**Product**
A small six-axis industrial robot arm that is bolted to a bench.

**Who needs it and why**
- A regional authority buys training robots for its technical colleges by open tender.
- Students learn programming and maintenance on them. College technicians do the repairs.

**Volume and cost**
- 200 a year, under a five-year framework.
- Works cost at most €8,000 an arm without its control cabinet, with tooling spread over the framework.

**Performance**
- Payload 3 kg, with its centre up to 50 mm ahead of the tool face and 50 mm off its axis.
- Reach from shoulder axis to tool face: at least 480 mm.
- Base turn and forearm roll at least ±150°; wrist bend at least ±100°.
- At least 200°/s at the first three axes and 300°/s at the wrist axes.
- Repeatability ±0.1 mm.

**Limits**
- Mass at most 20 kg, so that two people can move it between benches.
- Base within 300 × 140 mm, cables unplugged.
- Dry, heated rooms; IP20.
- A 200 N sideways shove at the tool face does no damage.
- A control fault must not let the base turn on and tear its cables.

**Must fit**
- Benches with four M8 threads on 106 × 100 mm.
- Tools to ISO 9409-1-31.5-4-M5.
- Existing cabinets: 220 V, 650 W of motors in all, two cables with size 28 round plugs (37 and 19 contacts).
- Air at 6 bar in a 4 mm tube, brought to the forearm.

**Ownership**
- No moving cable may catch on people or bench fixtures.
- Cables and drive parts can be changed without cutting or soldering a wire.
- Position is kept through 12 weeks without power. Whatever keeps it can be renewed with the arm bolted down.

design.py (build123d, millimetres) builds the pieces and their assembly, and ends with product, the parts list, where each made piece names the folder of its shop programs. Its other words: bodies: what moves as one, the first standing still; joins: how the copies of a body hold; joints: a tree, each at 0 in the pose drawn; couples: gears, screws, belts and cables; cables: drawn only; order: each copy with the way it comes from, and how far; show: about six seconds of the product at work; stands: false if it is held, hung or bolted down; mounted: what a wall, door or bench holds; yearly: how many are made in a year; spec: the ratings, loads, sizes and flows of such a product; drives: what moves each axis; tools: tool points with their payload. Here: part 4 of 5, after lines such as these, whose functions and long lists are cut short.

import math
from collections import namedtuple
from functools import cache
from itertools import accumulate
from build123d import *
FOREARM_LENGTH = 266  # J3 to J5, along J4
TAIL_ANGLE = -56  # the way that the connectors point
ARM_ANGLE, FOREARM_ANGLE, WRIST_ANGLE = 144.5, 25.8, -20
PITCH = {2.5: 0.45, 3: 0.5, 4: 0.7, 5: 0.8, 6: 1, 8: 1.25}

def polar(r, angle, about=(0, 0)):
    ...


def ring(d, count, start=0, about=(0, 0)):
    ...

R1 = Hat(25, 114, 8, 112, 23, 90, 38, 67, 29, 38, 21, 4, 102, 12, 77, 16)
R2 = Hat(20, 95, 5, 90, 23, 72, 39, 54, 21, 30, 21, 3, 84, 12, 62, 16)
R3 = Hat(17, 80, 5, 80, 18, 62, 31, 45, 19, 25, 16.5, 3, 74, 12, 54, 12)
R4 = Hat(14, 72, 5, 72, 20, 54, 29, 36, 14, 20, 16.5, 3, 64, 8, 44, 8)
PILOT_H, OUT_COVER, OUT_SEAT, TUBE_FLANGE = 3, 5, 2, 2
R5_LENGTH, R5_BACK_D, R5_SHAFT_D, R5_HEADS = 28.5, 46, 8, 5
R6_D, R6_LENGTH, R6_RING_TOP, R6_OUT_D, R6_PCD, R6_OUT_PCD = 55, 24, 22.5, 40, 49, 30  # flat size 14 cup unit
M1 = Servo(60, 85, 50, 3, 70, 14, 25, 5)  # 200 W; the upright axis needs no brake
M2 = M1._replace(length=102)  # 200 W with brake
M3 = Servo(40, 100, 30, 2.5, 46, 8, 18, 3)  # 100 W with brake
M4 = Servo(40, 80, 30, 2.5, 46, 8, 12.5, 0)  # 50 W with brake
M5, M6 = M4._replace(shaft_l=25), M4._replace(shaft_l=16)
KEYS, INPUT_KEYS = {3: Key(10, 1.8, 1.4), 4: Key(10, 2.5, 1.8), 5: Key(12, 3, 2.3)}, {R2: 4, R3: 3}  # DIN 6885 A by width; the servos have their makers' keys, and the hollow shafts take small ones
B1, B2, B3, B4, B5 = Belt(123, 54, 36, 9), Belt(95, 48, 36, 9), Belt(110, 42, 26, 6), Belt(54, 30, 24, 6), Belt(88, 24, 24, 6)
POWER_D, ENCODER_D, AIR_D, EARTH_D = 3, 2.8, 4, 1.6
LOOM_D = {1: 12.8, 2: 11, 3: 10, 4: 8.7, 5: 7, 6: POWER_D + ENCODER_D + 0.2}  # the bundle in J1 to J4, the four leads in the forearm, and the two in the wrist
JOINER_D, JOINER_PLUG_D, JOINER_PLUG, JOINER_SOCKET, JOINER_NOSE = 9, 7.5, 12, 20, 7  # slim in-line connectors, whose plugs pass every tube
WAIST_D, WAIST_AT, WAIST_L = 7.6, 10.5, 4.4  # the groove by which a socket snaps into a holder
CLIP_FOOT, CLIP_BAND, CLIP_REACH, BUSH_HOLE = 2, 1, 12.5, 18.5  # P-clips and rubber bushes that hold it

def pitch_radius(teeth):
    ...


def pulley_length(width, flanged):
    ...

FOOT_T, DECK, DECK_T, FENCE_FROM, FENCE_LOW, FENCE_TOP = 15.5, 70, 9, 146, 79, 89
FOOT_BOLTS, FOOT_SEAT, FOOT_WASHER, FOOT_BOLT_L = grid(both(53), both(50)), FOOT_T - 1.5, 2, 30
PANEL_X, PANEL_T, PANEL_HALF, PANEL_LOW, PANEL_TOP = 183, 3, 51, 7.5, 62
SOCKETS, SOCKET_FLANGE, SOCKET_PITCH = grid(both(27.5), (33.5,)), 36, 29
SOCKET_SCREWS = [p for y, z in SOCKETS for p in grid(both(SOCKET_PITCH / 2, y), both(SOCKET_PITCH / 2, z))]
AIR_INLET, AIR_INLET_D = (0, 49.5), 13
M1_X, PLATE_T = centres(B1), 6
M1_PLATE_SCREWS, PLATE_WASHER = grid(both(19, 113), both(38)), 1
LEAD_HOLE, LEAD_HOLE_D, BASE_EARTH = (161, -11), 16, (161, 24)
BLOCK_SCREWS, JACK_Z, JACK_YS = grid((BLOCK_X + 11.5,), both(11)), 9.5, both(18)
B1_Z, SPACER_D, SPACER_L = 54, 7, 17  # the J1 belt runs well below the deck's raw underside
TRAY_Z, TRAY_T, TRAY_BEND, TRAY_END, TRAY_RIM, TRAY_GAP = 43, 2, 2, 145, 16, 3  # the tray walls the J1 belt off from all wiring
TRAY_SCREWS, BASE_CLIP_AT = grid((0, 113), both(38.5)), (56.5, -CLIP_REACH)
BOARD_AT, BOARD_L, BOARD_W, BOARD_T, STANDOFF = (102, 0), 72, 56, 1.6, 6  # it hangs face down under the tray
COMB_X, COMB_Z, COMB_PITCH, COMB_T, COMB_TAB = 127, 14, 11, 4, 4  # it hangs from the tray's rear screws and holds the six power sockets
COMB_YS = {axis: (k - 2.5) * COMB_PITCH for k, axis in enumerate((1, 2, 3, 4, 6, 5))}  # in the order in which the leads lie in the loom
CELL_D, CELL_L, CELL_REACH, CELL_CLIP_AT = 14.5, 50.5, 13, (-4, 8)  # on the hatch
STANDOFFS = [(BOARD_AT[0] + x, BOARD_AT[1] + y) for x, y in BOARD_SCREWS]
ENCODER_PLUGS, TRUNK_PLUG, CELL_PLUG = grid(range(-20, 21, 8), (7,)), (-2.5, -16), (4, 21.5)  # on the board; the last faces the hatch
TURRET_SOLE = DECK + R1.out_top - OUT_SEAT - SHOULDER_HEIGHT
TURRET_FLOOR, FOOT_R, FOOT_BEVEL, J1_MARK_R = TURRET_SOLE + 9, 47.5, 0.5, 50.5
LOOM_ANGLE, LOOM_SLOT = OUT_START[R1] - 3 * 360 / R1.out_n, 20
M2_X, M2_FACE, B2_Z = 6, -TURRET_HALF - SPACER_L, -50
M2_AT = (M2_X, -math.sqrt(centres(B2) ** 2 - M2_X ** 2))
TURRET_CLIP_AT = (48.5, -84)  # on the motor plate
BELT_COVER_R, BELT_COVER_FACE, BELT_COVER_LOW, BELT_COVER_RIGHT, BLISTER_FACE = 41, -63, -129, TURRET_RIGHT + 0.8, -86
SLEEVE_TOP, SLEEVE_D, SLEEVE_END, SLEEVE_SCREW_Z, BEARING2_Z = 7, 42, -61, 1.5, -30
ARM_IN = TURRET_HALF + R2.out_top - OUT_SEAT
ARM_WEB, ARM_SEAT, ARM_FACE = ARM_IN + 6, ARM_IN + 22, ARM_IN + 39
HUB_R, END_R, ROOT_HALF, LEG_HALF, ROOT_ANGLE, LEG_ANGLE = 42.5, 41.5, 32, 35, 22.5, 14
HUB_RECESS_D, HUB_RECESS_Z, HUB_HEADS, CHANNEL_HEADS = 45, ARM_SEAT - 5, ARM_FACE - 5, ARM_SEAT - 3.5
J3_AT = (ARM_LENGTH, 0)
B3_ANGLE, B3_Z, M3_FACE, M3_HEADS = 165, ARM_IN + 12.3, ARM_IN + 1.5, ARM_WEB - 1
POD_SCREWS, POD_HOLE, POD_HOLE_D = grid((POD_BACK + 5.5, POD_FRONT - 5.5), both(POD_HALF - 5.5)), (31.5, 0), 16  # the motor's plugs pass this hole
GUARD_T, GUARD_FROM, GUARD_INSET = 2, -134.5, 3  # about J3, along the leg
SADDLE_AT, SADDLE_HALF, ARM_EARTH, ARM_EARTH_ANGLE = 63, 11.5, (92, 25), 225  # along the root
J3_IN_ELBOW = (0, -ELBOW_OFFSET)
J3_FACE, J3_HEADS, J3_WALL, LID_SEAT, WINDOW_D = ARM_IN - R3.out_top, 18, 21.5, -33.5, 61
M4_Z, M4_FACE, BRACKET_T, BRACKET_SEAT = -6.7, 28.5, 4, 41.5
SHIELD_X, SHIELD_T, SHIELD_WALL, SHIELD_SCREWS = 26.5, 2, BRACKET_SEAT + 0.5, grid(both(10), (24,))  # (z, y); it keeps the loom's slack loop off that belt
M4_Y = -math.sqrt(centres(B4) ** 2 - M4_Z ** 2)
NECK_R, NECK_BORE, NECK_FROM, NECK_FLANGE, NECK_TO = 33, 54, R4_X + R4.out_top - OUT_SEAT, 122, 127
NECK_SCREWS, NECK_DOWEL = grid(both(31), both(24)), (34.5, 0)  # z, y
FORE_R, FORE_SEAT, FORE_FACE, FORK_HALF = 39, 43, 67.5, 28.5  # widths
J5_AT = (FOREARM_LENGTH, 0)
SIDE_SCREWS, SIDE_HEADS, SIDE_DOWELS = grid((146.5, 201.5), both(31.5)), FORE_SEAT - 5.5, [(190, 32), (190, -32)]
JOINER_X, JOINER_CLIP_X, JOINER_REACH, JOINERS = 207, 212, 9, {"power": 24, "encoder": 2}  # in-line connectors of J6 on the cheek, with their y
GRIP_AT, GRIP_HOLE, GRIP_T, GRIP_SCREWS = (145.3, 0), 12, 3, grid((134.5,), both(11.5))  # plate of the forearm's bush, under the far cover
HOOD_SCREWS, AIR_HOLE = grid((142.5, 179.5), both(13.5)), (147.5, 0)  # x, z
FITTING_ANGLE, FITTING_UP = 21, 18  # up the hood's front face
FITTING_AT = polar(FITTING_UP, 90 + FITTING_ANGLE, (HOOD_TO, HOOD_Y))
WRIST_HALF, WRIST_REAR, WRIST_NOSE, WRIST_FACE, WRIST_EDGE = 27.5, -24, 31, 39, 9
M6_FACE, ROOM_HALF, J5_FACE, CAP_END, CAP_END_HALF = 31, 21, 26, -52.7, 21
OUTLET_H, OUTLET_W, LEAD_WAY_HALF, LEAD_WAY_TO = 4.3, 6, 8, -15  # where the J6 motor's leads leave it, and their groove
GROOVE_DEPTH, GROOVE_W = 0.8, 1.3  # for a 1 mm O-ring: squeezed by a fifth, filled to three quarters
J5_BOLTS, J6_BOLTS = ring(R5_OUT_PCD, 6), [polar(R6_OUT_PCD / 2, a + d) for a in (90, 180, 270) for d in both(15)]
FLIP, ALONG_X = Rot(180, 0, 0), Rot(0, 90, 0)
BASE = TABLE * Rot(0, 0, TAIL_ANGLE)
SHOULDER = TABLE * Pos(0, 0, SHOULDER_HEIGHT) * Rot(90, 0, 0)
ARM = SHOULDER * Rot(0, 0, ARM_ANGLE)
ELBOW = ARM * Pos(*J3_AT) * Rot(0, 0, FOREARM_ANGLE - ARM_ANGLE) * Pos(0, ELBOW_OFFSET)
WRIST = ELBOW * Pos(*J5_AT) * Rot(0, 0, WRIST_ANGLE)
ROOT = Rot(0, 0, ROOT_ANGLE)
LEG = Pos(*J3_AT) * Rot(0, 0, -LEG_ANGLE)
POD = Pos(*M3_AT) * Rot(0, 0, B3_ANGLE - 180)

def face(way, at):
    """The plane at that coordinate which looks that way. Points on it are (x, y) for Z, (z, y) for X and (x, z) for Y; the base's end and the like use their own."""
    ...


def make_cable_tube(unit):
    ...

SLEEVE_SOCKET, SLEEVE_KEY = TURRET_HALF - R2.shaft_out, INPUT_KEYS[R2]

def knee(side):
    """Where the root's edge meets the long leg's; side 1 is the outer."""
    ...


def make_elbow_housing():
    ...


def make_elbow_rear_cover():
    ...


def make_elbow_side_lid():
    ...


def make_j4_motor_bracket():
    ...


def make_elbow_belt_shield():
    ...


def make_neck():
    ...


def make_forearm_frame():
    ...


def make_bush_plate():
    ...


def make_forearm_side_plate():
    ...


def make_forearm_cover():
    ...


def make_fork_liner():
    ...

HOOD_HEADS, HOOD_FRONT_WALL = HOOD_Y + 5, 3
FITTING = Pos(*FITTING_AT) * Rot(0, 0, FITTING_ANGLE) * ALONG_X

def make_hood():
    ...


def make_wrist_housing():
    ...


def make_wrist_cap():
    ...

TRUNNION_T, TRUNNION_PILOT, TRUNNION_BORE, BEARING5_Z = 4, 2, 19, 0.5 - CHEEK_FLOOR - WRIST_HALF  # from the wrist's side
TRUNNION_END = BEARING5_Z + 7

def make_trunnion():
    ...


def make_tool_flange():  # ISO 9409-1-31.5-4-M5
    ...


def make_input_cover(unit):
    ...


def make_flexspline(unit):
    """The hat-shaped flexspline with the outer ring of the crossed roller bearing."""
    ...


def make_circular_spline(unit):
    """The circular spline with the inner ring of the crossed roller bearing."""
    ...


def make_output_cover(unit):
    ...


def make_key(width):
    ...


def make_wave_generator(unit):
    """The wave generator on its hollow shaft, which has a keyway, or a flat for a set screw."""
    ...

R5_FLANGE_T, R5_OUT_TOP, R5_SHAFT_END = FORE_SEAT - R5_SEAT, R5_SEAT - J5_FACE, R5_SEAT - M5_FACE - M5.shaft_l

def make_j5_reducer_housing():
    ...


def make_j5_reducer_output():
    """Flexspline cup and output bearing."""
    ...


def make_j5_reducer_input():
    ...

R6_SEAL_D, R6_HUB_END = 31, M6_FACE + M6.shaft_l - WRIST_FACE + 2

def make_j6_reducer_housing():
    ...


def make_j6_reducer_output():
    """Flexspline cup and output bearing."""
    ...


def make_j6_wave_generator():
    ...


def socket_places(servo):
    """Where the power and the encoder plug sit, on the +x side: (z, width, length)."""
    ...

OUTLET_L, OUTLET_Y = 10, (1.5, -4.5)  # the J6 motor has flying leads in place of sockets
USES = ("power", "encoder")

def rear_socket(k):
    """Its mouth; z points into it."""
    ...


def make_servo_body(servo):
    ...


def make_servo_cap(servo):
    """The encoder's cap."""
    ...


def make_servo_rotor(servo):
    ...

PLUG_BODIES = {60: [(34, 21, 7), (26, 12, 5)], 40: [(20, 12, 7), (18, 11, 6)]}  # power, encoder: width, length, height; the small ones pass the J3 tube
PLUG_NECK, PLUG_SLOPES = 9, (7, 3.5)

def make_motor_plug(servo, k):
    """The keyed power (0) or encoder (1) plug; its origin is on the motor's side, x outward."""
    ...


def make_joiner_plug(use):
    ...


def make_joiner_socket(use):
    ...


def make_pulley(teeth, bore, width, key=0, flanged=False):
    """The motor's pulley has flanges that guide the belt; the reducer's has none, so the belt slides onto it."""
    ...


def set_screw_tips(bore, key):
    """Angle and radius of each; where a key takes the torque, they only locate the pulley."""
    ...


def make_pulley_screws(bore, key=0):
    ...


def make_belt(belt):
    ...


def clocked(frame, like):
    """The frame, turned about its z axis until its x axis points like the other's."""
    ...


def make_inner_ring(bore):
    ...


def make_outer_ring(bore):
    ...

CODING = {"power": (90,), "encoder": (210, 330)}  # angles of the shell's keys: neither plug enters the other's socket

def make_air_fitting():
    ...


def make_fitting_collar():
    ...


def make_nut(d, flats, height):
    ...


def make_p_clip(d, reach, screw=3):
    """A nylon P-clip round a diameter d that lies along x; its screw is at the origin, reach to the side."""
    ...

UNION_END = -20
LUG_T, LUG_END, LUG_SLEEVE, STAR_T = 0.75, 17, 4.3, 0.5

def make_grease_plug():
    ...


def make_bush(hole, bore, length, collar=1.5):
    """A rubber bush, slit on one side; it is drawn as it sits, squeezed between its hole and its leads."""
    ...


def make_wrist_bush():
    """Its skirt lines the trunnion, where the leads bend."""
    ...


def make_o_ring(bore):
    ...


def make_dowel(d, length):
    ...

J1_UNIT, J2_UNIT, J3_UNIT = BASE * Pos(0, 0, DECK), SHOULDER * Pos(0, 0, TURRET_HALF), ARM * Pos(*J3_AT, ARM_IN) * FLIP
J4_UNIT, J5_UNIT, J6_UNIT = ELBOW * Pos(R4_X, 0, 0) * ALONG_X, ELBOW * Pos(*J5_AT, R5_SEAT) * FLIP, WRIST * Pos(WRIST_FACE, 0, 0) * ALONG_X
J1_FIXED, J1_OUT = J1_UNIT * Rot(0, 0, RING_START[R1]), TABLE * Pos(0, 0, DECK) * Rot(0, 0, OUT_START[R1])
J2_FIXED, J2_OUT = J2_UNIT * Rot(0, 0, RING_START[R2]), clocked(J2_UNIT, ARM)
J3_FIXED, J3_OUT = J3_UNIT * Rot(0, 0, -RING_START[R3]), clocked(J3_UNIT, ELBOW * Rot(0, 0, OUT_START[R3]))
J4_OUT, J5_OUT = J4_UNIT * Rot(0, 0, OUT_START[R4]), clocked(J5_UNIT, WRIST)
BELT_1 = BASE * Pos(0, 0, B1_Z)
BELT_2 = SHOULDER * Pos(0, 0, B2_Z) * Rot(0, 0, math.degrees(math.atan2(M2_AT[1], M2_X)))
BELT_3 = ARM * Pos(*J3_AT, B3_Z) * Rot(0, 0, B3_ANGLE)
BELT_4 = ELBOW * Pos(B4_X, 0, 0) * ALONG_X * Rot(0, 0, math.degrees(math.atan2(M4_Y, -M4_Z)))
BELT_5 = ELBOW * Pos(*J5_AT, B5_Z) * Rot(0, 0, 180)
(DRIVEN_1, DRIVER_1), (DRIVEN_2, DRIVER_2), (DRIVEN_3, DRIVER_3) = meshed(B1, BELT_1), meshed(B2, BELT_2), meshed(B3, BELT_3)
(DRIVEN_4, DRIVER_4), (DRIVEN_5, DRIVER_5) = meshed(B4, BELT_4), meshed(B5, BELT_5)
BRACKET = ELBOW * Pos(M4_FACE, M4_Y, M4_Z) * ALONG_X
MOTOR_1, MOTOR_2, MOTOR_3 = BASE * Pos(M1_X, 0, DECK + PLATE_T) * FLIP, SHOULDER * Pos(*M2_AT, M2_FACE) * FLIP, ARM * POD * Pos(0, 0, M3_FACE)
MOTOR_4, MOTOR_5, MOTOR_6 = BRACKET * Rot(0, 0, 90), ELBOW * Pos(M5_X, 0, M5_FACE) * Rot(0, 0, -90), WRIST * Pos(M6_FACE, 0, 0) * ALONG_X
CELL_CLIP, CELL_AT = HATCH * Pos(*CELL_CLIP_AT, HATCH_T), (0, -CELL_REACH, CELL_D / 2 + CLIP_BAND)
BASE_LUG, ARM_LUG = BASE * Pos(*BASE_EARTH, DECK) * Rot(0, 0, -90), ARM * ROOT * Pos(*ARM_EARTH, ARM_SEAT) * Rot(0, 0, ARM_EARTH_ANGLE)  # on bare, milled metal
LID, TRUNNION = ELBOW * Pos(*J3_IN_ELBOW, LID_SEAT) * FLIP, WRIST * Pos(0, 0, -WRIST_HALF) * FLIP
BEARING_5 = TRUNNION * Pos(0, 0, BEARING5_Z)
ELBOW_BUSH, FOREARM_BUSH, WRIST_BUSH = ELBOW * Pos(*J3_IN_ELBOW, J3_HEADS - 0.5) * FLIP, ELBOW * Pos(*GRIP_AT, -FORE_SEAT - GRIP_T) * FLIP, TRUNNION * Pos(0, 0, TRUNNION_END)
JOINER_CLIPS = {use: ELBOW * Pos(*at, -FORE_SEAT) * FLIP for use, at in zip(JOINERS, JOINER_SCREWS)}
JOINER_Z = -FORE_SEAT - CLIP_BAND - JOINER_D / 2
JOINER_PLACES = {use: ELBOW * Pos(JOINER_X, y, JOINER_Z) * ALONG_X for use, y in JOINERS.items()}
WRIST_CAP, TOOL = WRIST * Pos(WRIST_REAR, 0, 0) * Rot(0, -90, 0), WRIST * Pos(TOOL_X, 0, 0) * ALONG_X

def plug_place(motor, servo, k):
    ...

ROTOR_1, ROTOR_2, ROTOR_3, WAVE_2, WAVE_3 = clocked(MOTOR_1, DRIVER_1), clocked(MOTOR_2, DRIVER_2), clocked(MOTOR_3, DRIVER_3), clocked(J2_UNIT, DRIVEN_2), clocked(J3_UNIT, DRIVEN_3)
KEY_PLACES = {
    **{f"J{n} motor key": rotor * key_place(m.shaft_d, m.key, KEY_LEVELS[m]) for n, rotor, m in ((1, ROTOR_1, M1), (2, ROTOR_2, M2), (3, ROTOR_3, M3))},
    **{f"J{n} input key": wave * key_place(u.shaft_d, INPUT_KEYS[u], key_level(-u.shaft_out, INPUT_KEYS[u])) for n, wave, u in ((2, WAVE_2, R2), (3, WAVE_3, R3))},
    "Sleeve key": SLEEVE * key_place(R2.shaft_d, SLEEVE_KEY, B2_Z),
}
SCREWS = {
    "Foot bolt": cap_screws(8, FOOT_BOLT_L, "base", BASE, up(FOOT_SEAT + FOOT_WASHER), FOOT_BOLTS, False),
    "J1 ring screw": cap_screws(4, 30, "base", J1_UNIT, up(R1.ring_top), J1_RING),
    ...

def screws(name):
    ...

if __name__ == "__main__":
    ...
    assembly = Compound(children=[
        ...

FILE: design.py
        ARM * Pos(0, 0, HUB_RECESS_Z) * make_cable_tube(R2),  # J2 cable tube-1

        ELBOW * make_elbow_housing(),  # Elbow housing-1
        ELBOW * make_elbow_rear_cover(),  # Elbow rear cover-1
        LID * make_elbow_side_lid(),  # Elbow side lid-1
        BRACKET * make_j4_motor_bracket(),  # J4 motor bracket-1
        ELBOW * make_elbow_belt_shield(),  # Elbow belt shield-1
        ELBOW_BUSH * make_bush(BUSH_HOLE, LOOM_D[3], 5.4),  # Elbow bush-1
        J3_OUT * Pos(0, 0, R3.out_top) * make_cable_tube(R3),  # J3 cable tube-1

        ELBOW * make_neck(),  # Neck-1
        ELBOW * make_forearm_frame(),  # Forearm frame-1
        ELBOW * make_forearm_side_plate(),  # Forearm side plate-1
        *[place * make_forearm_cover() for place in (ELBOW, ELBOW * FLIP)],  # Forearm cover
        ELBOW * make_fork_liner(),  # Fork liner-1
        ELBOW * make_hood(),  # Hood-1
        BEARING_5 * make_outer_ring(25),  # Wrist bearing outer ring-1
        J4_OUT * Pos(0, 0, R4.out_top) * make_cable_tube(R4),  # J4 cable tube-1
        ELBOW * face("+X", NECK_TO - 5)(*NECK_DOWEL).location * make_dowel(4, 10),  # Neck dowel-1
        *[ELBOW * Pos(*p, FORK_HALF - 6) * make_dowel(4, 12) for p in SIDE_DOWELS],  # Side plate dowel
        ELBOW * Pos(0, 0, -FORE_SEAT - GRIP_T) * make_bush_plate(),  # Bush plate-1
        FOREARM_BUSH * make_bush(GRIP_HOLE, LOOM_D[5], GRIP_T + 1),  # Forearm bush-1
        JOINER_CLIPS["power"] * make_p_clip(JOINER_D, JOINER_REACH),  # Power clip-1
        JOINER_CLIPS["encoder"] * make_p_clip(JOINER_D, JOINER_REACH),  # Encoder clip-1
        ELBOW * FITTING * make_air_fitting(),  # Air fitting-1
        ELBOW * FITTING * make_fitting_collar(),  # Air fitting collar-1
        ELBOW * FITTING * Pos(0, 0, -HOOD_FRONT_WALL - 4) * make_nut(8, 13, 4),  # Air fitting nut-1

        WRIST * make_wrist_housing(),  # Wrist housing-1
        TRUNNION * make_trunnion(),  # Trunnion-1
        BEARING_5 * make_inner_ring(25),  # Wrist bearing inner ring-1
        WRIST_BUSH * make_wrist_bush(),  # Wrist bush-1
        WRIST_CAP * make_wrist_cap(),  # Wrist cap-1
        J6_UNIT * Pos(0, 0, GROOVE_DEPTH / 2) * make_o_ring(R6_SEAL_D),  # Reducer O-ring-1
        MOTOR_6 * Pos(0, 0, GROOVE_DEPTH / 2) * make_o_ring(M4.pilot_d),  # Motor O-ring-1
        J6_UNIT * Pos(0, 0, R6_LENGTH + 2) * make_grease_plug(),  # Grease plug-1
        TOOL * make_tool_flange(),  # Tool flange-1

        J1_FIXED * make_input_cover(R1),  # J1 input cover-1
        J1_FIXED * make_flexspline(R1),  # J1 flexspline-1
        J1_OUT * make_circular_spline(R1),  # J1 circular spline-1
        J1_OUT * make_output_cover(R1),  # J1 output cover-1
        clocked(J1_UNIT, DRIVEN_1) * make_wave_generator(R1),  # J1 wave generator-1
        J2_FIXED * make_input_cover(R2),  # J2 input cover-1
        J2_FIXED * make_flexspline(R2),  # J2 flexspline-1
        J2_OUT * make_circular_spline(R2),  # J2 circular spline-1
        J2_OUT * make_output_cover(R2),  # J2 output cover-1
        WAVE_2 * make_wave_generator(R2),  # J2 wave generator-1
        J3_FIXED * make_input_cover(R3),  # J3 input cover-1
        J3_FIXED * make_flexspline(R3),  # J3 flexspline-1
        J3_OUT * make_circular_spline(R3),  # J3 circular spline-1
        J3_OUT * make_output_cover(R3),  # J3 output cover-1
        WAVE_3 * make_wave_generator(R3),  # J3 wave generator-1
        J4_UNIT * make_input_cover(R4),  # J4 input cover-1
        J4_UNIT * make_flexspline(R4),  # J4 flexspline-1
        J4_OUT * make_circular_spline(R4),  # J4 circular spline-1
        J4_OUT * make_output_cover(R4),  # J4 output cover-1
        clocked(J4_UNIT, DRIVEN_4) * make_wave_generator(R4),  # J4 wave generator-1
        J5_UNIT * make_j5_reducer_housing(),  # J5 reducer housing-1
        J5_OUT * make_j5_reducer_output(),  # J5 reducer output-1
        clocked(J5_UNIT, DRIVEN_5) * make_j5_reducer_input(),  # J5 wave generator-1
        J6_UNIT * make_j6_reducer_housing(),  # J6 reducer housing-1
        J6_UNIT * make_j6_reducer_output(),  # J6 reducer output-1
        J6_UNIT * make_j6_wave_generator(),  # J6 wave generator-1

        MOTOR_1 * make_servo_body(M1),  # J1 motor-1
        MOTOR_1 * make_servo_cap(M1),  # J1 encoder cap-1
        ROTOR_1 * make_servo_rotor(M1),  # J1 motor rotor-1
        plug_place(MOTOR_1, M1, 0) * make_motor_plug(M1, 0),  # J1 power plug-1
        plug_place(MOTOR_1, M1, 1) * make_motor_plug(M1, 1),  # J1 encoder plug-1
        MOTOR_2 * make_servo_body(M2),  # J2 motor-1
        MOTOR_2 * make_servo_cap(M2),  # J2 encoder cap-1
        ROTOR_2 * make_servo_rotor(M2),  # J2 motor rotor-1
        plug_place(MOTOR_2, M2, 0) * make_motor_plug(M2, 0),  # J2 power plug-1
        plug_place(MOTOR_2, M2, 1) * make_motor_plug(M2, 1),  # J2 encoder plug-1
        MOTOR_3 * make_servo_body(M3),  # J3 motor-1
        MOTOR_3 * make_servo_cap(M3),  # J3 encoder cap-1
        ROTOR_3 * make_servo_rotor(M3),  # J3 motor rotor-1
        plug_place(MOTOR_3, M3, 0) * make_motor_plug(M3, 0),  # J3 power plug-1
        plug_place(MOTOR_3, M3, 1) * make_motor_plug(M3, 1),  # J3 encoder plug-1
        MOTOR_4 * make_servo_body(M4),  # J4 motor-1
        MOTOR_4 * make_servo_cap(M4),  # J4 encoder cap-1
        clocked(MOTOR_4, DRIVER_4) * make_servo_rotor(M4),  # J4 motor rotor-1
        plug_place(MOTOR_4, M4, 0) * make_motor_plug(M4, 0),  # J4 power plug-1
        plug_place(MOTOR_4, M4, 1) * make_motor_plug(M4, 1),  # J4 encoder plug-1
        MOTOR_5 * make_servo_body(M5),  # J5 motor-1
        MOTOR_5 * make_servo_cap(M5),  # J5 encoder cap-1
        clocked(MOTOR_5, DRIVER_5) * make_servo_rotor(M5),  # J5 motor rotor-1
        MOTOR_5 * rear_socket(0) * make_joiner_plug("power"),  # J5 power plug-1
        MOTOR_5 * rear_socket(1) * make_joiner_plug("encoder"),  # J5 encoder plug-1
        MOTOR_6 * make_servo_body(M6),  # J6 motor-1
        MOTOR_6 * make_servo_cap(M6),  # J6 encoder cap-1
        MOTOR_6 * make_servo_rotor(M6),  # J6 motor rotor-1
        JOINER_PLACES["power"] * make_joiner_plug("power"),  # J6 power plug-1
        JOINER_PLACES["power"] * make_joiner_socket("power"),  # J6 power socket-1
        JOINER_PLACES["encoder"] * make_joiner_plug("encoder"),  # J6 encoder plug-1
        JOINER_PLACES["encoder"] * make_joiner_socket("encoder"),  # J6 encoder socket-1

        BELT_1 * make_belt(B1),  # J1 belt-1
        DRIVEN_1 * make_pulley(B1.driven, R1.shaft_d, B1.width),  # J1 input pulley-1
        DRIVEN_1 * make_pulley_screws(R1.shaft_d),  # J1 input pulley screws-1
        DRIVER_1 * make_pulley(B1.driver, M1.shaft_d, B1.width, M1.key, True),  # J1 motor pulley-1
        DRIVER_1 * make_pulley_screws(M1.shaft_d, M1.key),  # J1 motor pulley screws-1
        BELT_2 * make_belt(B2),  # J2 belt-1
        DRIVEN_2 * make_pulley(B2.driven, R2.shaft_d, B2.width, SLEEVE_KEY),  # J2 input pulley-1
        DRIVEN_2 * make_pulley_screws(R2.shaft_d, SLEEVE_KEY),  # J2 input pulley screws-1
        DRIVER_2 * make_pulley(B2.driver, M2.shaft_d, B2.width, M2.key, True),  # J2 motor pulley-1
        DRIVER_2 * make_pulley_screws(M2.shaft_d, M2.key),  # J2 motor pulley screws-1
        BELT_3 * make_belt(B3),  # J3 belt-1
        DRIVEN_3 * make_pulley(B3.driven, R3.shaft_d, B3.width, INPUT_KEYS[R3]),  # J3 input pulley-1
        DRIVEN_3 * make_pulley_screws(R3.shaft_d, INPUT_KEYS[R3]),  # J3 input pulley screws-1
        DRIVER_3 * make_pulley(B3.driver, M3.shaft_d, B3.width, M3.key, True),  # J3 motor pulley-1
        DRIVER_3 * make_pulley_screws(M3.shaft_d, M3.key),  # J3 motor pulley screws-1
        BELT_4 * make_belt(B4),  # J4 belt-1
        DRIVEN_4 * make_pulley(B4.driven, R4.shaft_d, B4.width),  # J4 input pulley-1
        DRIVEN_4 * make_pulley_screws(R4.shaft_d),  # J4 input pulley screws-1
        DRIVER_4 * make_pulley(B4.driver, M4.shaft_d, B4.width, M4.key, True),  # J4 motor pulley-1
        DRIVER_4 * make_pulley_screws(M4.shaft_d, M4.key),  # J4 motor pulley screws-1
        BELT_5 * make_belt(B5),  # J5 belt-1
        DRIVEN_5 * make_pulley(B5.driven, R5_SHAFT_D, B5.width),  # J5 input pulley-1
        DRIVEN_5 * make_pulley_screws(R5_SHAFT_D),  # J5 input pulley screws-1
        DRIVER_5 * make_pulley(B5.driver, M5.shaft_d, B5.width, M5.key, True),  # J5 motor pulley-1
        DRIVER_5 * make_pulley_screws(M5.shaft_d, M5.key),  # J5 motor pulley screws-1
        KEY_PLACES["J1 motor key"] * make_key(M1.key),  # J1 motor key-1
        KEY_PLACES["J2 motor key"] * make_key(M2.key),  # J2 motor key-1
        KEY_PLACES["J3 motor key"] * make_key(M3.key),  # J3 motor key-1
        KEY_PLACES["J2 input key"] * make_key(SLEEVE_KEY),  # J2 input key-1
        KEY_PLACES["J3 input key"] * make_key(INPUT_KEYS[R3]),  # J3 input key-1
        KEY_PLACES["Sleeve key"] * make_key(SLEEVE_KEY),  # Sleeve key-1

        *screws("Foot bolt"),  # Foot bolt
        *screws("J1 ring screw"),  # J1 ring screw
        *screws("J1 motor screw"),  # J1 motor screw
        *screws("J1 plate screw"),  # J1 plate screw
        *screws("Tension block screw"),  # Tension block screw
        *screws("Jack screw"),  # Jack screw
        *screws("Connector plate screw"),  # Connector plate screw
        *screws("Socket screw"),  # Socket screw
        *screws("Tray screw"),  # Tray screw
        *screws("Comb screw"),  # Comb screw
        *screws("Base clip screw"),  # Base clip screw
        *screws("Base earth screw"),  # Base earth screw
        *screws("Board screw"),  # Board screw
        *screws("Cell clip screw"),  # Cell clip screw
        *screws("Hatch screw"),  # Hatch screw
        *screws("Underside screw"),  # Underside screw
        *screws("J1 output screw"),  # J1 output screw
        *screws("J2 ring screw"),  # J2 ring screw
        *screws("Carrier screw"),  # Carrier screw
        *screws("J2 motor screw"),  # J2 motor screw
        *screws("J2 plate screw"),  # J2 plate screw
        *screws("Turret clip screw"),  # Turret clip screw
        *screws("Motor cap screw"),  # Motor cap screw
        *screws("Belt cover screw"),  # Belt cover screw
        *screws("Sleeve set screw"),  # Sleeve set screw
        *screws("J2 output screw"),  # J2 output screw
        *screws("J2 channel screw"),  # J2 channel screw
        *screws("J3 ring screw"),  # J3 ring screw
        *screws("J3 motor screw"),  # J3 motor screw
        *screws("Cable plate screw"),  # Cable plate screw
        *screws("Saddle screw"),  # Saddle screw
        *screws("Guard screw"),  # Guard screw
        *screws("Arm earth screw"),  # Arm earth screw
        *screws("J3 motor cover screw"),  # J3 motor cover screw
        *screws("Arm cover screw"),  # Arm cover screw
        *screws("Shoulder lid screw"),  # Shoulder lid screw
        *screws("J3 output screw"),  # J3 output screw
        *screws("J4 ring screw"),  # J4 ring screw
        *screws("J4 motor screw"),  # J4 motor screw
        *screws("Bracket screw"),  # Bracket screw
        *screws("Belt shield screw"),  # Belt shield screw
        *screws("Upper elbow cover screw"),  # Upper elbow cover screw
        *screws("Lower elbow cover screw"),  # Lower elbow cover screw
        *screws("Lid screw"),  # Lid screw
        *screws("J4 output screw"),  # J4 output screw
        *screws("Neck screw"),  # Neck screw
        *screws("J5 ring screw"),  # J5 ring screw
        *screws("J5 motor screw"),  # J5 motor screw
        *screws("Liner screw"),  # Liner screw
        *screws("Side plate screw"),  # Side plate screw
        *screws("Trunnion screw"),  # Trunnion screw
        *screws("Cable clip screw"),  # Cable clip screw
        *screws("Bush plate screw"),  # Bush plate screw
        *screws("Hood screw"),  # Hood screw
        *screws("Near cover screw"),  # Near cover screw
        *screws("Far cover screw"),  # Far cover screw
        *screws("J5 output screw"),  # J5 output screw
        *screws("J6 motor screw"),  # J6 motor screw
        *screws("J6 ring screw"),  # J6 ring screw
        *screws("Wrist cap screw"),  # Wrist cap screw
        *screws("Wave generator screw"),  # Wave generator screw
        *screws("Tool flange screw"),  # Tool flange screw
    ])


# ================================================================ cables
# In the loom the leads lie in a ring round the air tube, encoder leads on one side and power leads on the other; each motor's pair leaves at the ring's seam.
# joint: whose bundle it is, with fractions where one lay passes into the next; oval: how far the ring is drawn out along the seam's direction; twist: radians a millimetre
Stop = namedtuple("Stop", "body at heading seam joint oval twist", defaults=(1, 0, 0))


def run(body, frame, *corners, seam=(0.3, 0.5, 0.8), joint=1, oval=0):
    """Stops along a line through corners (x, y, z) or (x, y, z, bend radius), with a direction across it that doesn't twist."""
    points = [(frame * Pos(*c[:3])).position for c in corners]
    ways = [(b - a).normalized() for a, b in zip(points, points[1:])]
    side = (frame * Pos(*seam)).position - frame.position
    stops = [Stop(body, points[0], ways[0], (side - ways[0] * side.dot(ways[0])).normalized(), joint, oval)]
    for corner, at, before, after in zip(corners[1:], points[1:], ways, ways[1:]):
        angle, axis, side = before.get_angle(after), Axis((0, 0, 0), before.cross(after)), stops[-1].seam
        inward = axis.direction.cross(before) * corner[3]
        centre = at - before * corner[3] * math.tan(math.radians(angle / 2)) + inward
        stops += [Stop(body, centre - inward.rotate(axis, a), before.rotate(axis, a), side.rotate(axis, a), joint, oval) for a in ((0, angle / 2, angle) if angle > 30 else (0, angle))]
    stops.append(stops[-1]._replace(at=points[-1]))
    return stops[:1] + [s for last, s in zip(stops, stops[1:]) if (s.at - last.at).length > 1]


def onward(stops, frame, *corners, **lay):
    """The stops, and from the last of them on through more corners, the first of which, (distance, radius), lies straight ahead. The lay changes evenly to the one given."""
    last, (ahead, *radius) = stops[-1], corners[0]
    start, first, side = [(frame.inverse() * Pos(p)).position for p in (last.at, last.at + last.heading * ahead, last.at + last.seam)]
    more = run(last.body, frame, tuple(start), (*first, *radius), *corners[1:], seam=tuple(side - start), joint=last.joint, oval=last.oval)
    along = list(accumulate((b.at - a.at).length for a, b in zip(more, more[1:])))
    return stops + [s._replace(**{key: getattr(last, key) + (to - getattr(last, key)) * gone / along[-1] for key, to in lay.items()}) for s, gone in zip(more[1:], along)]


def through_joint(before, after, steps=4):
    """Joins two runs by the stretch that twists in a joint's tube."""
    a, b = before[-1], after[0]
    angle, span = math.atan2(a.seam.cross(b.seam).dot(b.heading), a.seam.dot(b.seam)), b.at - a.at
    return before + [Stop(b.body, a.at + span * t, b.heading, a.seam.rotate(Axis((0, 0, 0), b.heading), math.degrees(angle * t)), a.joint, a.oval + (b.oval - a.oval) * t, angle / span.length)
                     for t in (k / steps for k in range(1, steps))] + after


def arc(centre, r, start, end, parts):
    """Corners (x, y, radius) that make an arc between two angles."""
    step = (end - start) / parts
    return [(*polar(r / math.cos(math.radians(step / 2)), start + (k + 0.5) * step, centre), r) for k in range(parts)]


def backward(stops):
    return [s._replace(heading=-s.heading) for s in stops[::-1]]


LEADS = {**{("encoder", n): ENCODER_D for n in (2, 3, 4)}, ("earth", 2): EARTH_D, **{("encoder", n): ENCODER_D for n in (6, 5)}, **{("power", n): POWER_D for n in (5, 6, 4, 3, 2)}}
AIR = ("air", 6)

@cache
def ring_lay(joint):
    """Radius and angle from the seam of each lead that passes this joint. In the thin J4 bundle the air tube closes the ring."""
    leads = ({AIR: AIR_D} if joint == 4 else {}) | {lead: d for lead, d in LEADS.items() if lead[1] + (lead[0] == "earth") > min(joint, 4)}
    arcs = {lead: math.asin(d / (LOOM_D[joint] - d)) for lead, d in leads.items()}
    unit = 2 * math.pi / sum(arcs.values())
    return {AIR: (0, 0)} | {lead: ((LOOM_D[joint] - leads[lead]) / 2, (end - arc / 2 - arcs.get(AIR, 0) / 2) * unit) for (lead, arc), end in zip(arcs.items(), accumulate(arcs.values()))}


def in_ring(lead, stop, lay):
    """From the stop to the lead, when the loom lies as it does at another stop."""
    joint, part = divmod(round(lay.joint, 6), 1)
    now = ring_lay(joint)[lead]
    r, angle = [a + (b - a) * part for a, b in zip(now, ring_lay(joint + 1).get(lead, now) if part else now)]
    angle += lay.oval / 2 * math.sin(2 * angle)
    return stop.seam * r * (1 + lay.oval) * math.cos(angle) + stop.heading.cross(stop.seam) * r * (1 - lay.oval) * math.sin(angle)


def lane(stops, lead):
    """One lead's place in the loom."""
    laid = []
    for before, s, after in zip(stops[:1] + stops, stops, stops[1:] + stops[-1:]):
        off = in_ring(lead, s, s)
        drift = min(((in_ring(lead, s, other) - off) * (sign / max((other.at - s.at).length, 1)) for other, sign in ((before, -1), (after, 1))), key=abs)
        laid.append(s._replace(at=s.at + off, heading=(s.heading + drift + s.heading.cross(off) * s.twist).normalized()))
    return laid


CLIP_CENTRE = LOOM_D[1] / 2 + CLIP_BAND
BASE_LOOM_Z, SLOT_Y, BLISTER_Z = TRAY_Z - SPACER_L - CLIP_CENTRE, TURRET_FLOOR - 0.4, BLISTER_FACE + 8.5
RISER_X, RISER_Z = TURRET_CLIP_AT[0] - CLIP_REACH, M2_FACE - PLATE_T - CLIP_CENTRE
SADDLE_Z, ARM_LOOM_Z, J3_ENTRY = ARM_SEAT + LOOM_D[2] / 2, ARM_SEAT + GUARD_T + 7.2, 1.5
KNEE = [(a + b) / 2 for a, b in zip(knee(1), knee(-1))]
SLACK_R, SLACK_DIVE, SLACK_FROM, SLACK_TO = 38, 16.5, 20, 315  # the loose turn in the base's drum, which J1 winds and unwinds
ELBOW_LOOP = [(12, -10, -22, 13.5), (14, 25, -22, 13.5), (-35, 23, -20, 13.5), (-38, 0, 0, 13.5)]  # the slack for J4
GUIDE_BEND = 12.5


def in_slot(r):
    x, z = polar(r, LOOM_ANGLE)
    return x, SLOT_Y - r / 40, z  # it falls, to pass under the J2 motor's plate


def slack_turn():
    """From the base clip, round the drum, and in toward J1."""
    small = (SLACK_R ** 2 - SLACK_DIVE ** 2) / (2 * SLACK_R)
    hook = arc(polar(SLACK_R - small, SLACK_TO), small, SLACK_TO, SLACK_TO + 180 - math.degrees(math.atan2(SLACK_DIVE, small)), 2)
    corners = [(SLACK_R / math.cos(math.radians(SLACK_FROM)), 0, SLACK_DIVE), *arc((0, 0), SLACK_R, SLACK_FROM, SLACK_TO, 4), *hook, (0, 0, SLACK_DIVE)]
    return [(x, y, BASE_LOOM_Z, r) for x, y, r in corners]


def looms():
    """The loom's middle line from the base clip to where each pair of leads, the earth wire and the air tube leave it."""
    base = run("base", BASE, (BASE_CLIP_AT[0] + 5, 0, BASE_LOOM_Z), *slack_turn(), (0, 0, TRAY_Z), seam=(0, -1, 0))
    x, z = polar(1, LOOM_ANGLE + 90)
    slot = run("turret", SHOULDER, (0, TURRET_SOLE - 12, 0), (*in_slot(0), 17), in_slot(41), seam=(x, 0, z), oval=0.28)  # flattened, well below the J2 motor
    riser = onward(through_joint(base, slot), SHOULDER, (19.8, 19), (RISER_X, -94, RISER_Z, 45), (RISER_X, TURRET_CLIP_AT[1] - 4.5, RISER_Z), oval=0)
    to_j2 = onward(riser, SHOULDER, (9,))
    blister = onward(to_j2, SHOULDER, (18, 20), (30, -32, BLISTER_Z, 17), (0, 0, BLISTER_Z, 14), (0, 0, SLEEVE_END), joint=2)
    to_earth = through_joint(blister, run("upper arm", ARM * ROOT, (0, 0, ARM_WEB), (0, 0, SADDLE_Z, 15.5), (SADDLE_AT + 4, 0, SADDLE_Z), seam=(1, 0, 0), joint=2))
    knee_bend = onward(to_earth, ARM, (3, 16), (*KNEE, ARM_LOOM_Z, 25), (*polar(124, 180 - LEG_ANGLE, J3_AT), ARM_LOOM_Z), oval=-0.14)
    to_j3 = onward(knee_bend, ARM, (28,))
    leg = onward(onward(to_j3, ARM * LEG, (70,), joint=3, oval=0), ARM * LEG, (26 + J3_ENTRY, 15), (J3_ENTRY, 0, 66))
    to_j4 = through_joint(leg, run("elbow", ELBOW, (*J3_IN_ELBOW, J3_FACE + 1), (*J3_IN_ELBOW, J3_HEADS - 0.5), seam=(-1, 0, 0), joint=3))
    elbow = onward(to_j4, ELBOW, (8.5, 15), *ELBOW_LOOP, (SHIELD_X - 4, 0, 0), joint=4)
    to_air = through_joint(elbow, run("forearm", ELBOW, (NECK_FLANGE, 0, 0), (GRIP_AT[0] - GUIDE_BEND, 0, 0), seam=(0, 1, 0), joint=4))
    to_j5 = onward(onward(to_air, ELBOW, (GUIDE_BEND, GUIDE_BEND), (*GRIP_AT, 3 - FORE_SEAT), joint=5), ELBOW, (GRIP_T + 4.5,))
    return {2: to_j2, 3: to_j3, 4: to_j4, 5: to_j5, 6: to_j5}, to_earth, to_air


SOCKET_BACK, BOARD_FACE, UNDER_PLUGS = PANEL_X + PANEL_T - 14, TRAY_Z + TRAY_T - STANDOFF - BOARD_T, 20.5
ENCODER_SOCKET, POWER_SOCKET = SOCKETS
TURN_R, TURN_END_R, TURN_DIVE, TURN_Z = 25.7, 10.5, 11, -55.5  # the loose turn that J6's leads make round J5, under the far cover
BENDS, COMB_BACK, COMB_FRONT = (9.4, 8.8), COMB_X - WAIST_AT - JOINER_PLUG, COMB_X - WAIST_AT + JOINER_SOCKET  # least radius of a power and an encoder lead


def on_board(point):
    return BOARD_AT[0] - point[0], BOARD_AT[1] + point[1]


def from_base(stops, *corners):
    return backward(onward(backward(stops), BASE, *corners))


def to_motor(axis, stops, k):
    """The last stretch of a power (0) or encoder (1) lead, from the loom to its plug."""
    servo, r = JOINTS[axis].servo, BENDS[k]
    z, (width, length, height) = socket_places(servo)[k][0], PLUG_BODIES[servo.frame][k]
    out, front = (servo.frame + height) / 2, z + length / 2
    if axis == 2:
        x, y = M2_X + out, M2_AT[1] + width / 2
        way = [[(22, r), (42, -55, -20, r), (42, -55, 22, r), (x, -49, M2_FACE - z + 4, r)], [(26, r), (38.5, -51.5, -20, r), (38.5, -51.5, 14, r), (33.5, -53, 38, r), (x, -58.4, M2_FACE - z, r)]][k]
        return onward(stops, SHOULDER, *way, (x, y, way[-1][2]))
    if axis == 3:
        way = [[(POD_HOLE[0], -1.8, ARM_IN - 8, r), (out, 0, M3_FACE + front + 15, r)], [(POD_HOLE[0], 1.8, ARM_IN - 8, r), (30.5, 1.8, M3_FACE + front + 6, r)]][k]
        return onward(stops, ARM * POD, (14.5, r), *way, (out + k, 0, M3_FACE + front))
    if axis == 4:
        way = [[(19, r)], [(9.5, r), (-16, -9, 4, r), (-29, -9, -3, r)]][k]
        return onward(stops, ELBOW, *way, (M4_FACE + front, M4_Y + out + k, M4_Z + 2 * (1 - k)))
    level = -FORE_SEAT - GRIP_T - 11.5
    if axis == 5:
        x, y, z = (ELBOW.inverse() * MOTOR_5 * rear_socket(k) * Pos(0, 0, -JOINER_PLUG)).position
        return onward(stops, ELBOW, (10, r), (x, y, level, r), (x, y, z))
    y = JOINERS[USES[k]]
    return onward(stops, ELBOW, (10, r), (168, y, level, 15), (186, y, JOINER_Z, 15), (JOINER_X - JOINER_PLUG, y, JOINER_Z))


def flying_lead(k):
    """A lead of the J6 motor: from its socket on the cheek, once round J5, and in through the wrist's bush."""
    y, off, r = JOINERS[USES[k]], (1.5, -1.6)[k], (11, 8.5)[k]
    big, small, level = TURN_R + off, TURN_END_R + off, JOINER_Z
    lean = math.degrees(math.atan2(TURN_END_R, TURN_DIVE))
    side, start = polar(off, 90 - lean), (JOINER_X + JOINER_SOCKET - FOREARM_LENGTH, y, level)
    turn = [(big, big, big), (big, -big, big), (-big, -big, big), (-big, small * math.tan(math.radians(45 + lean / 2)), small)]
    stops = run("forearm", ELBOW * Pos(*J5_AT), start, (start[0] + 5, y, level, r), (-14, big, TURN_Z, r), *[(u, v, TURN_Z, bend) for u, v, bend in turn], (*side, TURN_Z, TURN_DIVE), (*side, -WRIST_HALF - TRUNNION_END))
    inside, outlet = -M6.frame / 2 - OUTLET_H / 2, M6_FACE + socket_places(M6)[k][0] + OUTLET_L / 2
    wrist = run("wrist", WRIST, (0, off, -WRIST_HALF - BEARING5_Z), (0, off, inside, r), (outlet, OUTLET_Y[k], inside))
    return stops[:-7] + [s._replace(body="wrist") for s in stops[-7:]] + wrist


def cable(d, finish, stops):
    return {"d": d, "finish": finish, "through": [[s.body, [round(v, 2) for v in s.at], [round(v, 4) for v in s.heading]] for s in stops]}


def pigtail(axis):
    """From a socket in the comb to its pins in the power socket."""
    y, (to_y, to_z), r = COMB_YS[axis], polar(7, {1: 270, 2: 210, 3: 150, 4: 90, 6: 30, 5: 330}[axis], POWER_SOCKET), BENDS[0]
    low = {1: [(163, 6, 10, r)], 2: [(156, 4, 13, r)]}.get(axis, [])  # under the J1 leads
    return run("base", BASE, (COMB_FRONT, y, COMB_Z), (COMB_FRONT + 9, y, COMB_Z, r), *low, (SOCKET_BACK - 9.5, to_y, to_z, r), (SOCKET_BACK, to_y, to_z))


def cables():
    leads, (to_motors, to_earth, to_air) = [], looms()
    for axis, loom in to_motors.items():
        y = COMB_YS[axis]
        power = from_base(lane(loom, ("power", axis)), (8, 12), (COMB_BACK - 10, y, COMB_Z, 12), (COMB_BACK, y, COMB_Z))
        x, y = on_board(ENCODER_PLUGS[axis - 1])
        aside = {2: [(35, 12)], 3: [(9.5, 12)], 4: [(8, 12)], 5: [(3, 10), (x - 15, y + 4.5, UNDER_PLUGS, 10)], 6: [(4, 12)]}[axis]  # J5's goes round J6's
        encoder = from_base(lane(loom, ("encoder", axis)), *aside, (x, y, UNDER_PLUGS, 9), (x, y, BOARD_FACE))
        leads += [cable(POWER_D, "black rubber", to_motor(axis, power, 0)), cable(ENCODER_D, "black rubber", to_motor(axis, encoder, 1))]
    side, flange, plug = M1_X + M1.frame / 2, DECK + PLATE_T, on_board(ENCODER_PLUGS[0])
    power_z, encoder_z = [flange - z for z, _, _ in socket_places(M1)]
    power_hole, encoder_hole, earth_hole = [polar(3, a, LEAD_HOLE) for a in (150, 300, 40)]
    cell_x, cell_y, cell_z = (BASE.inverse() * CELL_CLIP * Pos(*CELL_AT) * Pos(CELL_L / 2, 0)).position
    (tap_x, tap_y), tap_z, turn_x = on_board(CELL_PLUG), BOARD_FACE - 2.5, COMB_BACK - 14
    leads += [
        cable(POWER_D, "black rubber", flying_lead(0)), cable(ENCODER_D, "black rubber", flying_lead(1)),
        cable(4.5, "dark grey plastic", run("base", BASE, (side + 3.5, 0, power_z - 10.5 - PLUG_NECK), (side + 17, 9, 98, 14), (*power_hole, 79, 14), (*power_hole, 46, 14), (152, -46, 42, 14), (130, -46, 34, 14),
                                            (turn_x, -46, 34, 13.6), (turn_x, COMB_YS[1], COMB_Z, 13.6), (COMB_BACK, COMB_YS[1], COMB_Z))),
        cable(4, "dark grey plastic", run("base", BASE, (side + 4, 0, encoder_z - 3), (side + 15, -3, encoder_z - 14, 13), (side + 17.5, -6, 92, 13), (*encoder_hole, 77, 13), (*encoder_hole, 21.5, 13), (*plug, 21.5, 12.2), (*plug, BOARD_FACE))),
        cable(1, "grey plastic", run("base", BASE, (SOCKET_BACK, *ENCODER_SOCKET), (163, *ENCODER_SOCKET, 8), (140, -20, 21, 8), (*on_board(TRUNK_PLUG), 21, 4), (*on_board(TRUNK_PLUG), BOARD_FACE))),  # screened 20-way ribbon
        cable(2, "red plastic", run("base", BASE, (cell_x, cell_y, cell_z), (cell_x + 7, cell_y, cell_z, 6.5), (cell_x + 7, 47, tap_z, 6.5), (tap_x, 47, tap_z, 6.5), (tap_x, tap_y, tap_z))),
        cable(EARTH_D, "green plastic", run("base", BASE, (BASE_EARTH[0], BASE_EARTH[1] - LUG_END + 1, DECK + LUG_SLEEVE / 2), (BASE_EARTH[0], 3, DECK + LUG_SLEEVE / 2, 5), (BASE_EARTH[0], -2, 77, 5), (*earth_hole, 77, 5), (*earth_hole, 35, 8),
                                            (166.5, *POWER_SOCKET, 5), (SOCKET_BACK, *POWER_SOCKET))),
        *[cable(POWER_D, "black rubber", pigtail(axis)) for axis in COMB_YS],
    ]
    drop = PANEL_X + UNION_END - 12.5
    air = from_base(lane(to_air, AIR), (27, 16), (102, -1.5, 26.5, 16), (drop - 4, -1, 26.5, 12.4), (drop, *AIR_INLET, 12.4), (PANEL_X + UNION_END, *AIR_INLET))
    air = onward(air, ELBOW, (13.7, 12.9), (AIR_HOLE[0] - 1, 28, 0, 13), (*polar(-29, FITTING_ANGLE, FITTING_AT), 0, 13), (*polar(-10, FITTING_ANGLE, FITTING_AT), 0))
    earth = from_base(lane(to_earth, ("earth", 2)), (2.5, 5), (69, 0, 28.5, 6), (79, -10, 26, 8), (92, COMB_YS[3] - 3, COMB_Z + 2, 8), (COMB_BACK - 4, COMB_YS[3] - 1.8, COMB_Z + 1.4, 8), (COMB_BACK, COMB_YS[3] - 1.8, COMB_Z + 1.4))
    earth = onward(earth, ARM_LUG, (3.5, 5), (LUG_END + 2.5, 0, LUG_SLEEVE / 2, 5), (LUG_END - 1, 0, LUG_SLEEVE / 2))
    y, z = SOCKET_SCREWS[1]
    bond = run("base", BASE, (PANEL_X + 7, y - 1, z - 1), (PANEL_X + 9, y - 10, z - 8, 6), (PANEL_X + 12, y - 9, z - 20, 20), (PANEL_X + 24, y - 3, 1))
    return leads + [cable(AIR_D, "black plastic", air), cable(EARTH_D, "green plastic", earth), cable(EARTH_D, "white plastic", bond)]


# ================================================================ the product
def copies(*names):
    """All copies of screws and of the pieces in COUNTS, or the first copy of other pieces."""
    return [f"{name}-{k + 1}" for name in names for k in range(len(SCREWS[name].places) if name in SCREWS else COUNTS.get(name, 1))]


COUNTS = {"Standoff": len(STANDOFFS), "Foot washer": len(FOOT_BOLTS), "Plate washer": len(M1_PLATE_SCREWS), "Shoulder cable plate": 2, "Forearm cover": 2, "Side plate dowel": 2,
          "Jack screw nut": len(JACK_YS), "Base power plug": len(COMB_YS), "Base power socket": len(COMB_YS)}
WHITE = "#f1f1ee paint"
MADE = {
    ("aluminium A356", "aluminium"): ["Base"],
    ("aluminium A356", WHITE): ["Turret", "Upper arm", "Elbow housing", "Neck", "Forearm frame"],
    ("aluminium 6061-T6", WHITE): ["Forearm side plate", "Wrist housing"],
    ("aluminium 6061-T6", "aluminium"): ["J1 motor plate", "J2 motor plate", "Tension block", "J4 motor bracket", "Bearing carrier"],
    ("aluminium 5052-H32", "aluminium"): ["Connector plate", "Board tray", "Cell hatch", "Bush plate"],
    ("aluminium 5052-H32", WHITE): ["Shoulder cable plate", "Shoulder lid"],
    ("galvanised steel DX51D", "zinc steel"): ["Underside cover", "Belt guard"],
    ("steel C45", "blackened steel"): ["Input sleeve", "Trunnion", "Stop pin"],
    ("stainless steel 303", "stainless steel"): ["Tool flange"],
    ("acetal (POM)", "white plastic"): ["J1 cable tube", "J2 cable tube", "J3 cable tube", "J4 cable tube"],
    ("ABS", WHITE): ["Turret motor cap", "Turret belt cover", "Arm cover", "J3 motor cover", "Forearm cover"],
    ("PA12", WHITE): ["Elbow rear cover", "Elbow side lid", "Fork liner", "Hood", "Wrist cap"],
    ("PA12", "white plastic"): ["Cable saddle", "Connector comb", "Elbow belt shield"],
    ("FR4", "green plastic"): ["Encoder board"],
}

# link, the link before, frame, range about the pose, motor, its watts and grams, belt, reducer ratio, its rated and peak N m, degrees a second
# Each range is the controller's; J1 also has a buffered stop. The controller watches the axes together: with the turret within 56 degrees of the
# end of J1's range, the arm would reach the J1 motor, and J2 is held to 108 degrees forward.
Joint = namedtuple("Joint", "link on frame range servo watts grams belt ratio rated peak speed")
J1_POSE, J2_POSE, J3_POSE = TAIL_ANGLE + 180, ARM_ANGLE - 90, 180 + FOREARM_ANGLE - ARM_ANGLE
JOINTS = {
    1: Joint("turret", "base", J1_UNIT, (J1_POSE - 170, J1_POSE + 170), M1, 200, 950, B1, 80, 63, 137, 250),
    2: Joint("upper arm", "turret", J2_UNIT, (-130 - J2_POSE, 91 - J2_POSE), M2, 200, 1300, B2, 100, 52, 107, 225),
    3: Joint("elbow", "upper arm", J3_UNIT, (J3_POSE - 265, J3_POSE - 32), M3, 100, 650, B3, 80, 29, 56, 270),
    4: Joint("forearm", "elbow", J4_UNIT, (-170, 170), M4, 50, 520, B4, 80, 7.8, 23, 350),
    5: Joint("wrist", "forearm", J5_UNIT, (WRIST_ANGLE - 120, WRIST_ANGLE + 120), M5, 50, 520, B5, 100, 5.4, 19, 350),
    6: Joint("flange", "wrist", J6_UNIT, (-360, 360), M6, 50, 520, None, 100, 5.4, 19, 350),
}
HATS = {1: (R1, 2050), 2: (R2, 1330), 3: (R3, 850), 4: (R4, 700)}
HIGH_TORQUE, EFFICIENCY = (2, 3), 0.73  # units of the series that bears 30% more at the same size; of belt and reducer together
MOTORS = dict(zip(JOINTS, (MOTOR_1, MOTOR_2, MOTOR_3, MOTOR_4, MOTOR_5, MOTOR_6)))
INPUT_BORES = {1: (R1.shaft_d, 0), 2: (R2.shaft_d, SLEEVE_KEY), 3: (R3.shaft_d, INPUT_KEYS[R3]), 4: (R4.shaft_d, 0), 5: (R5_SHAFT_D, 0)}  # bore and key
KEYED = {"J1 motor key": (M1.key, "J1 rotor"), "J2 motor key": (M2.key, "J2 rotor"), "J3 motor key": (M3.key, "J3 rotor"),
         "J2 input key": (SLEEVE_KEY, "J2 input"), "Sleeve key": (SLEEVE_KEY, "J2 input"), "J3 input key": (INPUT_KEYS[R3], "J3 input")}


def bought(name, material, finish, grams, threads=()):
    return {"bought": name, "material": material, "finish": finish, "grams": round(grams, 1), **({"threads": list(threads)} if threads else {})}


def thread(d, start, end, male=False, pitch=None):
    return {"male": male, "d": d, "pitch": pitch or PITCH[d], "from": [round(v, 3) for v in start], "to": [round(v, 3) for v in end]}


def tapped(points, d, mouth, floor):
    return [thread(d, (*p, mouth), (*p, floor)) for p in points]


def reducer_pieces(n):
    j = JOINTS[n]
    if n in HATS:
        unit, grams = HATS[n]
        name, top = f"strain wave reducer, {'high-torque ' * (n in HIGH_TORQUE)}hollow hat unit {unit.size}, {j.ratio} to 1, {j.rated} N m, with crossed roller bearing and lip seals", unit.out_top - OUT_COVER
        return {f"J{n} input cover": bought(name, "steel", "bright steel", 0.24 * grams), f"J{n} flexspline": bought(name, "alloy steel", "blackened steel", 0.24 * grams),
                f"J{n} circular spline": bought(name, "alloy steel", "blackened steel", 0.27 * grams, tapped(ring(unit.out_pcd, unit.out_n), unit.m, top, top - 10)),
                f"J{n} output cover": bought(name, "steel", "bright steel", 0.1 * grams), f"J{n} wave generator": bought(name, "alloy steel", "bright steel", 0.15 * grams)}
    name = f"strain wave reducer, flat unit 14, {j.ratio} to 1, {j.rated} N m, with crossed roller bearing and " + ("input shaft on two ball bearings" if n == 5 else "hub for an 8 mm shaft")
    threads = tapped(J5_BOLTS, 3, R5_OUT_TOP, R5_OUT_TOP - 7.5) if n == 5 else tapped(J6_BOLTS, 3, R6_LENGTH, R6_LENGTH - 8)
    return {f"J{n} reducer housing": bought(name, "alloy steel", "blackened steel", 270 if n == 5 else 220), f"J{n} reducer output": bought(name, "alloy steel", "bright steel", 105, threads), f"J{n} wave generator": bought(name, "alloy steel", "bright steel", 40)}


def motor_pieces(n):
    j, small = JOINTS[n], JOINTS[n].servo.frame == 40
    name = (f"AC servo motor for J{n}, {j.servo.frame} frame, 220 V {j.watts} W, 3000 rpm rated and 6000 at most, with {'24 V brake, ' * (n > 1)}absolute encoder, shaft seal and "
            + ("keyway" if j.servo.key else "shaft cut to length, with a flat") + ", flange tapped M3" * small + ", sockets facing backward" * (n == 5) + ", shaft tapped M3, flying leads" * (n == 6))
    return {f"J{n} motor": bought(name, "aluminium", "aluminium", 0.75 * j.grams, tapped(ring(j.servo.pcd, 4, 45), 3, 0, -9) * small),
            f"J{n} encoder cap": bought(name, "plastic", "black plastic", 0.07 * j.grams),
            f"J{n} motor rotor": bought(name, "steel", "bright steel", 0.18 * j.grams, tapped([(0, 0)], 3, j.servo.shaft_l, j.servo.shaft_l - 8) * (n == 6))}


RATINGS = {"power": "6 contacts, 250 V 6 A", "encoder": "6 contacts, one for the screen, 30 V 1 A"}


def joiner(use, half):
    size, grams = {"plug": (JOINER_PLUG_D, 1), "socket": (JOINER_D, 1.5)}[half]
    return bought(f"slim keyed in-line {use} {half} with latch, {size} mm round, {'7 contacts, 250 V 4 A' if use == 'power' else RATINGS[use]}", "PBT", "dark grey plastic", grams)


def plug_pieces(n):
    if n > 4:
        return {f"J{n} {use} {half}": joiner(use, half) for half in ("plug", "socket")[:n - 4] for use in USES}
    return {f"J{n} {use} plug": bought(f"keyed {use} plug for the {JOINTS[n].servo.frame} frame servo of J{n}, {rating}", "PBT", "dark grey plastic", 6) for use, rating in RATINGS.items()}


def pulley_pieces(n, role):
    belt, servo, flanged = JOINTS[n].belt, JOINTS[n].servo, role == "motor"
    teeth, bore, key = (belt.driver, servo.shaft_d, servo.key) if flanged else (belt.driven, *INPUT_BORES[n])
    name = f"timing pulley HTD 3M, {teeth} teeth, {belt.width} mm belt, {'two' if flanged else 'no'} flanges, bore {bore}{f' with {key} mm keyway' * bool(key)}, for the J{n} {role}"
    root, grams = pitch_radius(teeth) - 1.7, 0.0027 * math.pi * (pitch_radius(teeth) ** 2 - bore ** 2 / 4) * pulley_length(belt.width, flanged)
    return {f"J{n} {role} pulley": bought(name, "aluminium 6061", "aluminium", grams, [thread(3, (*polar(bore / 2, a), 0), (*polar(root, a), 0)) for a in (0, 90)]),
            f"J{n} {role} pulley screws": bought(name, "steel", "blackened steel", 0.3, [thread(3, (*polar(r, a), 0), (*polar(r + 2.5, a), 0), True) for a, r in set_screw_tips(bore, key)])}


def inlet_pieces(use, socket, plug):
    """The two inlets differ in insert, gender and keys."""
    coding = "keys at " + " and ".join(map(str, CODING[use.lower()])) + " degrees"
    plug = f"circular cable plug, size 28, {plug}, {coding}, with braided sleeve"
    return {f"{use} panel socket": bought(f"circular flange socket, size 28, {socket}, {coding}", "zinc", "nickel", 45, [thread(28, (0, 0, 17), (0, 0, 5), True, 1.5)]),
            f"{use} cable plug": bought(plug, "zinc", "nickel", 85, [thread(28, (0, 0, 7), (0, 0, 17), pitch=1.5)]), f"{use} plug sleeve": bought(plug, "PET", "black plastic", 4)}
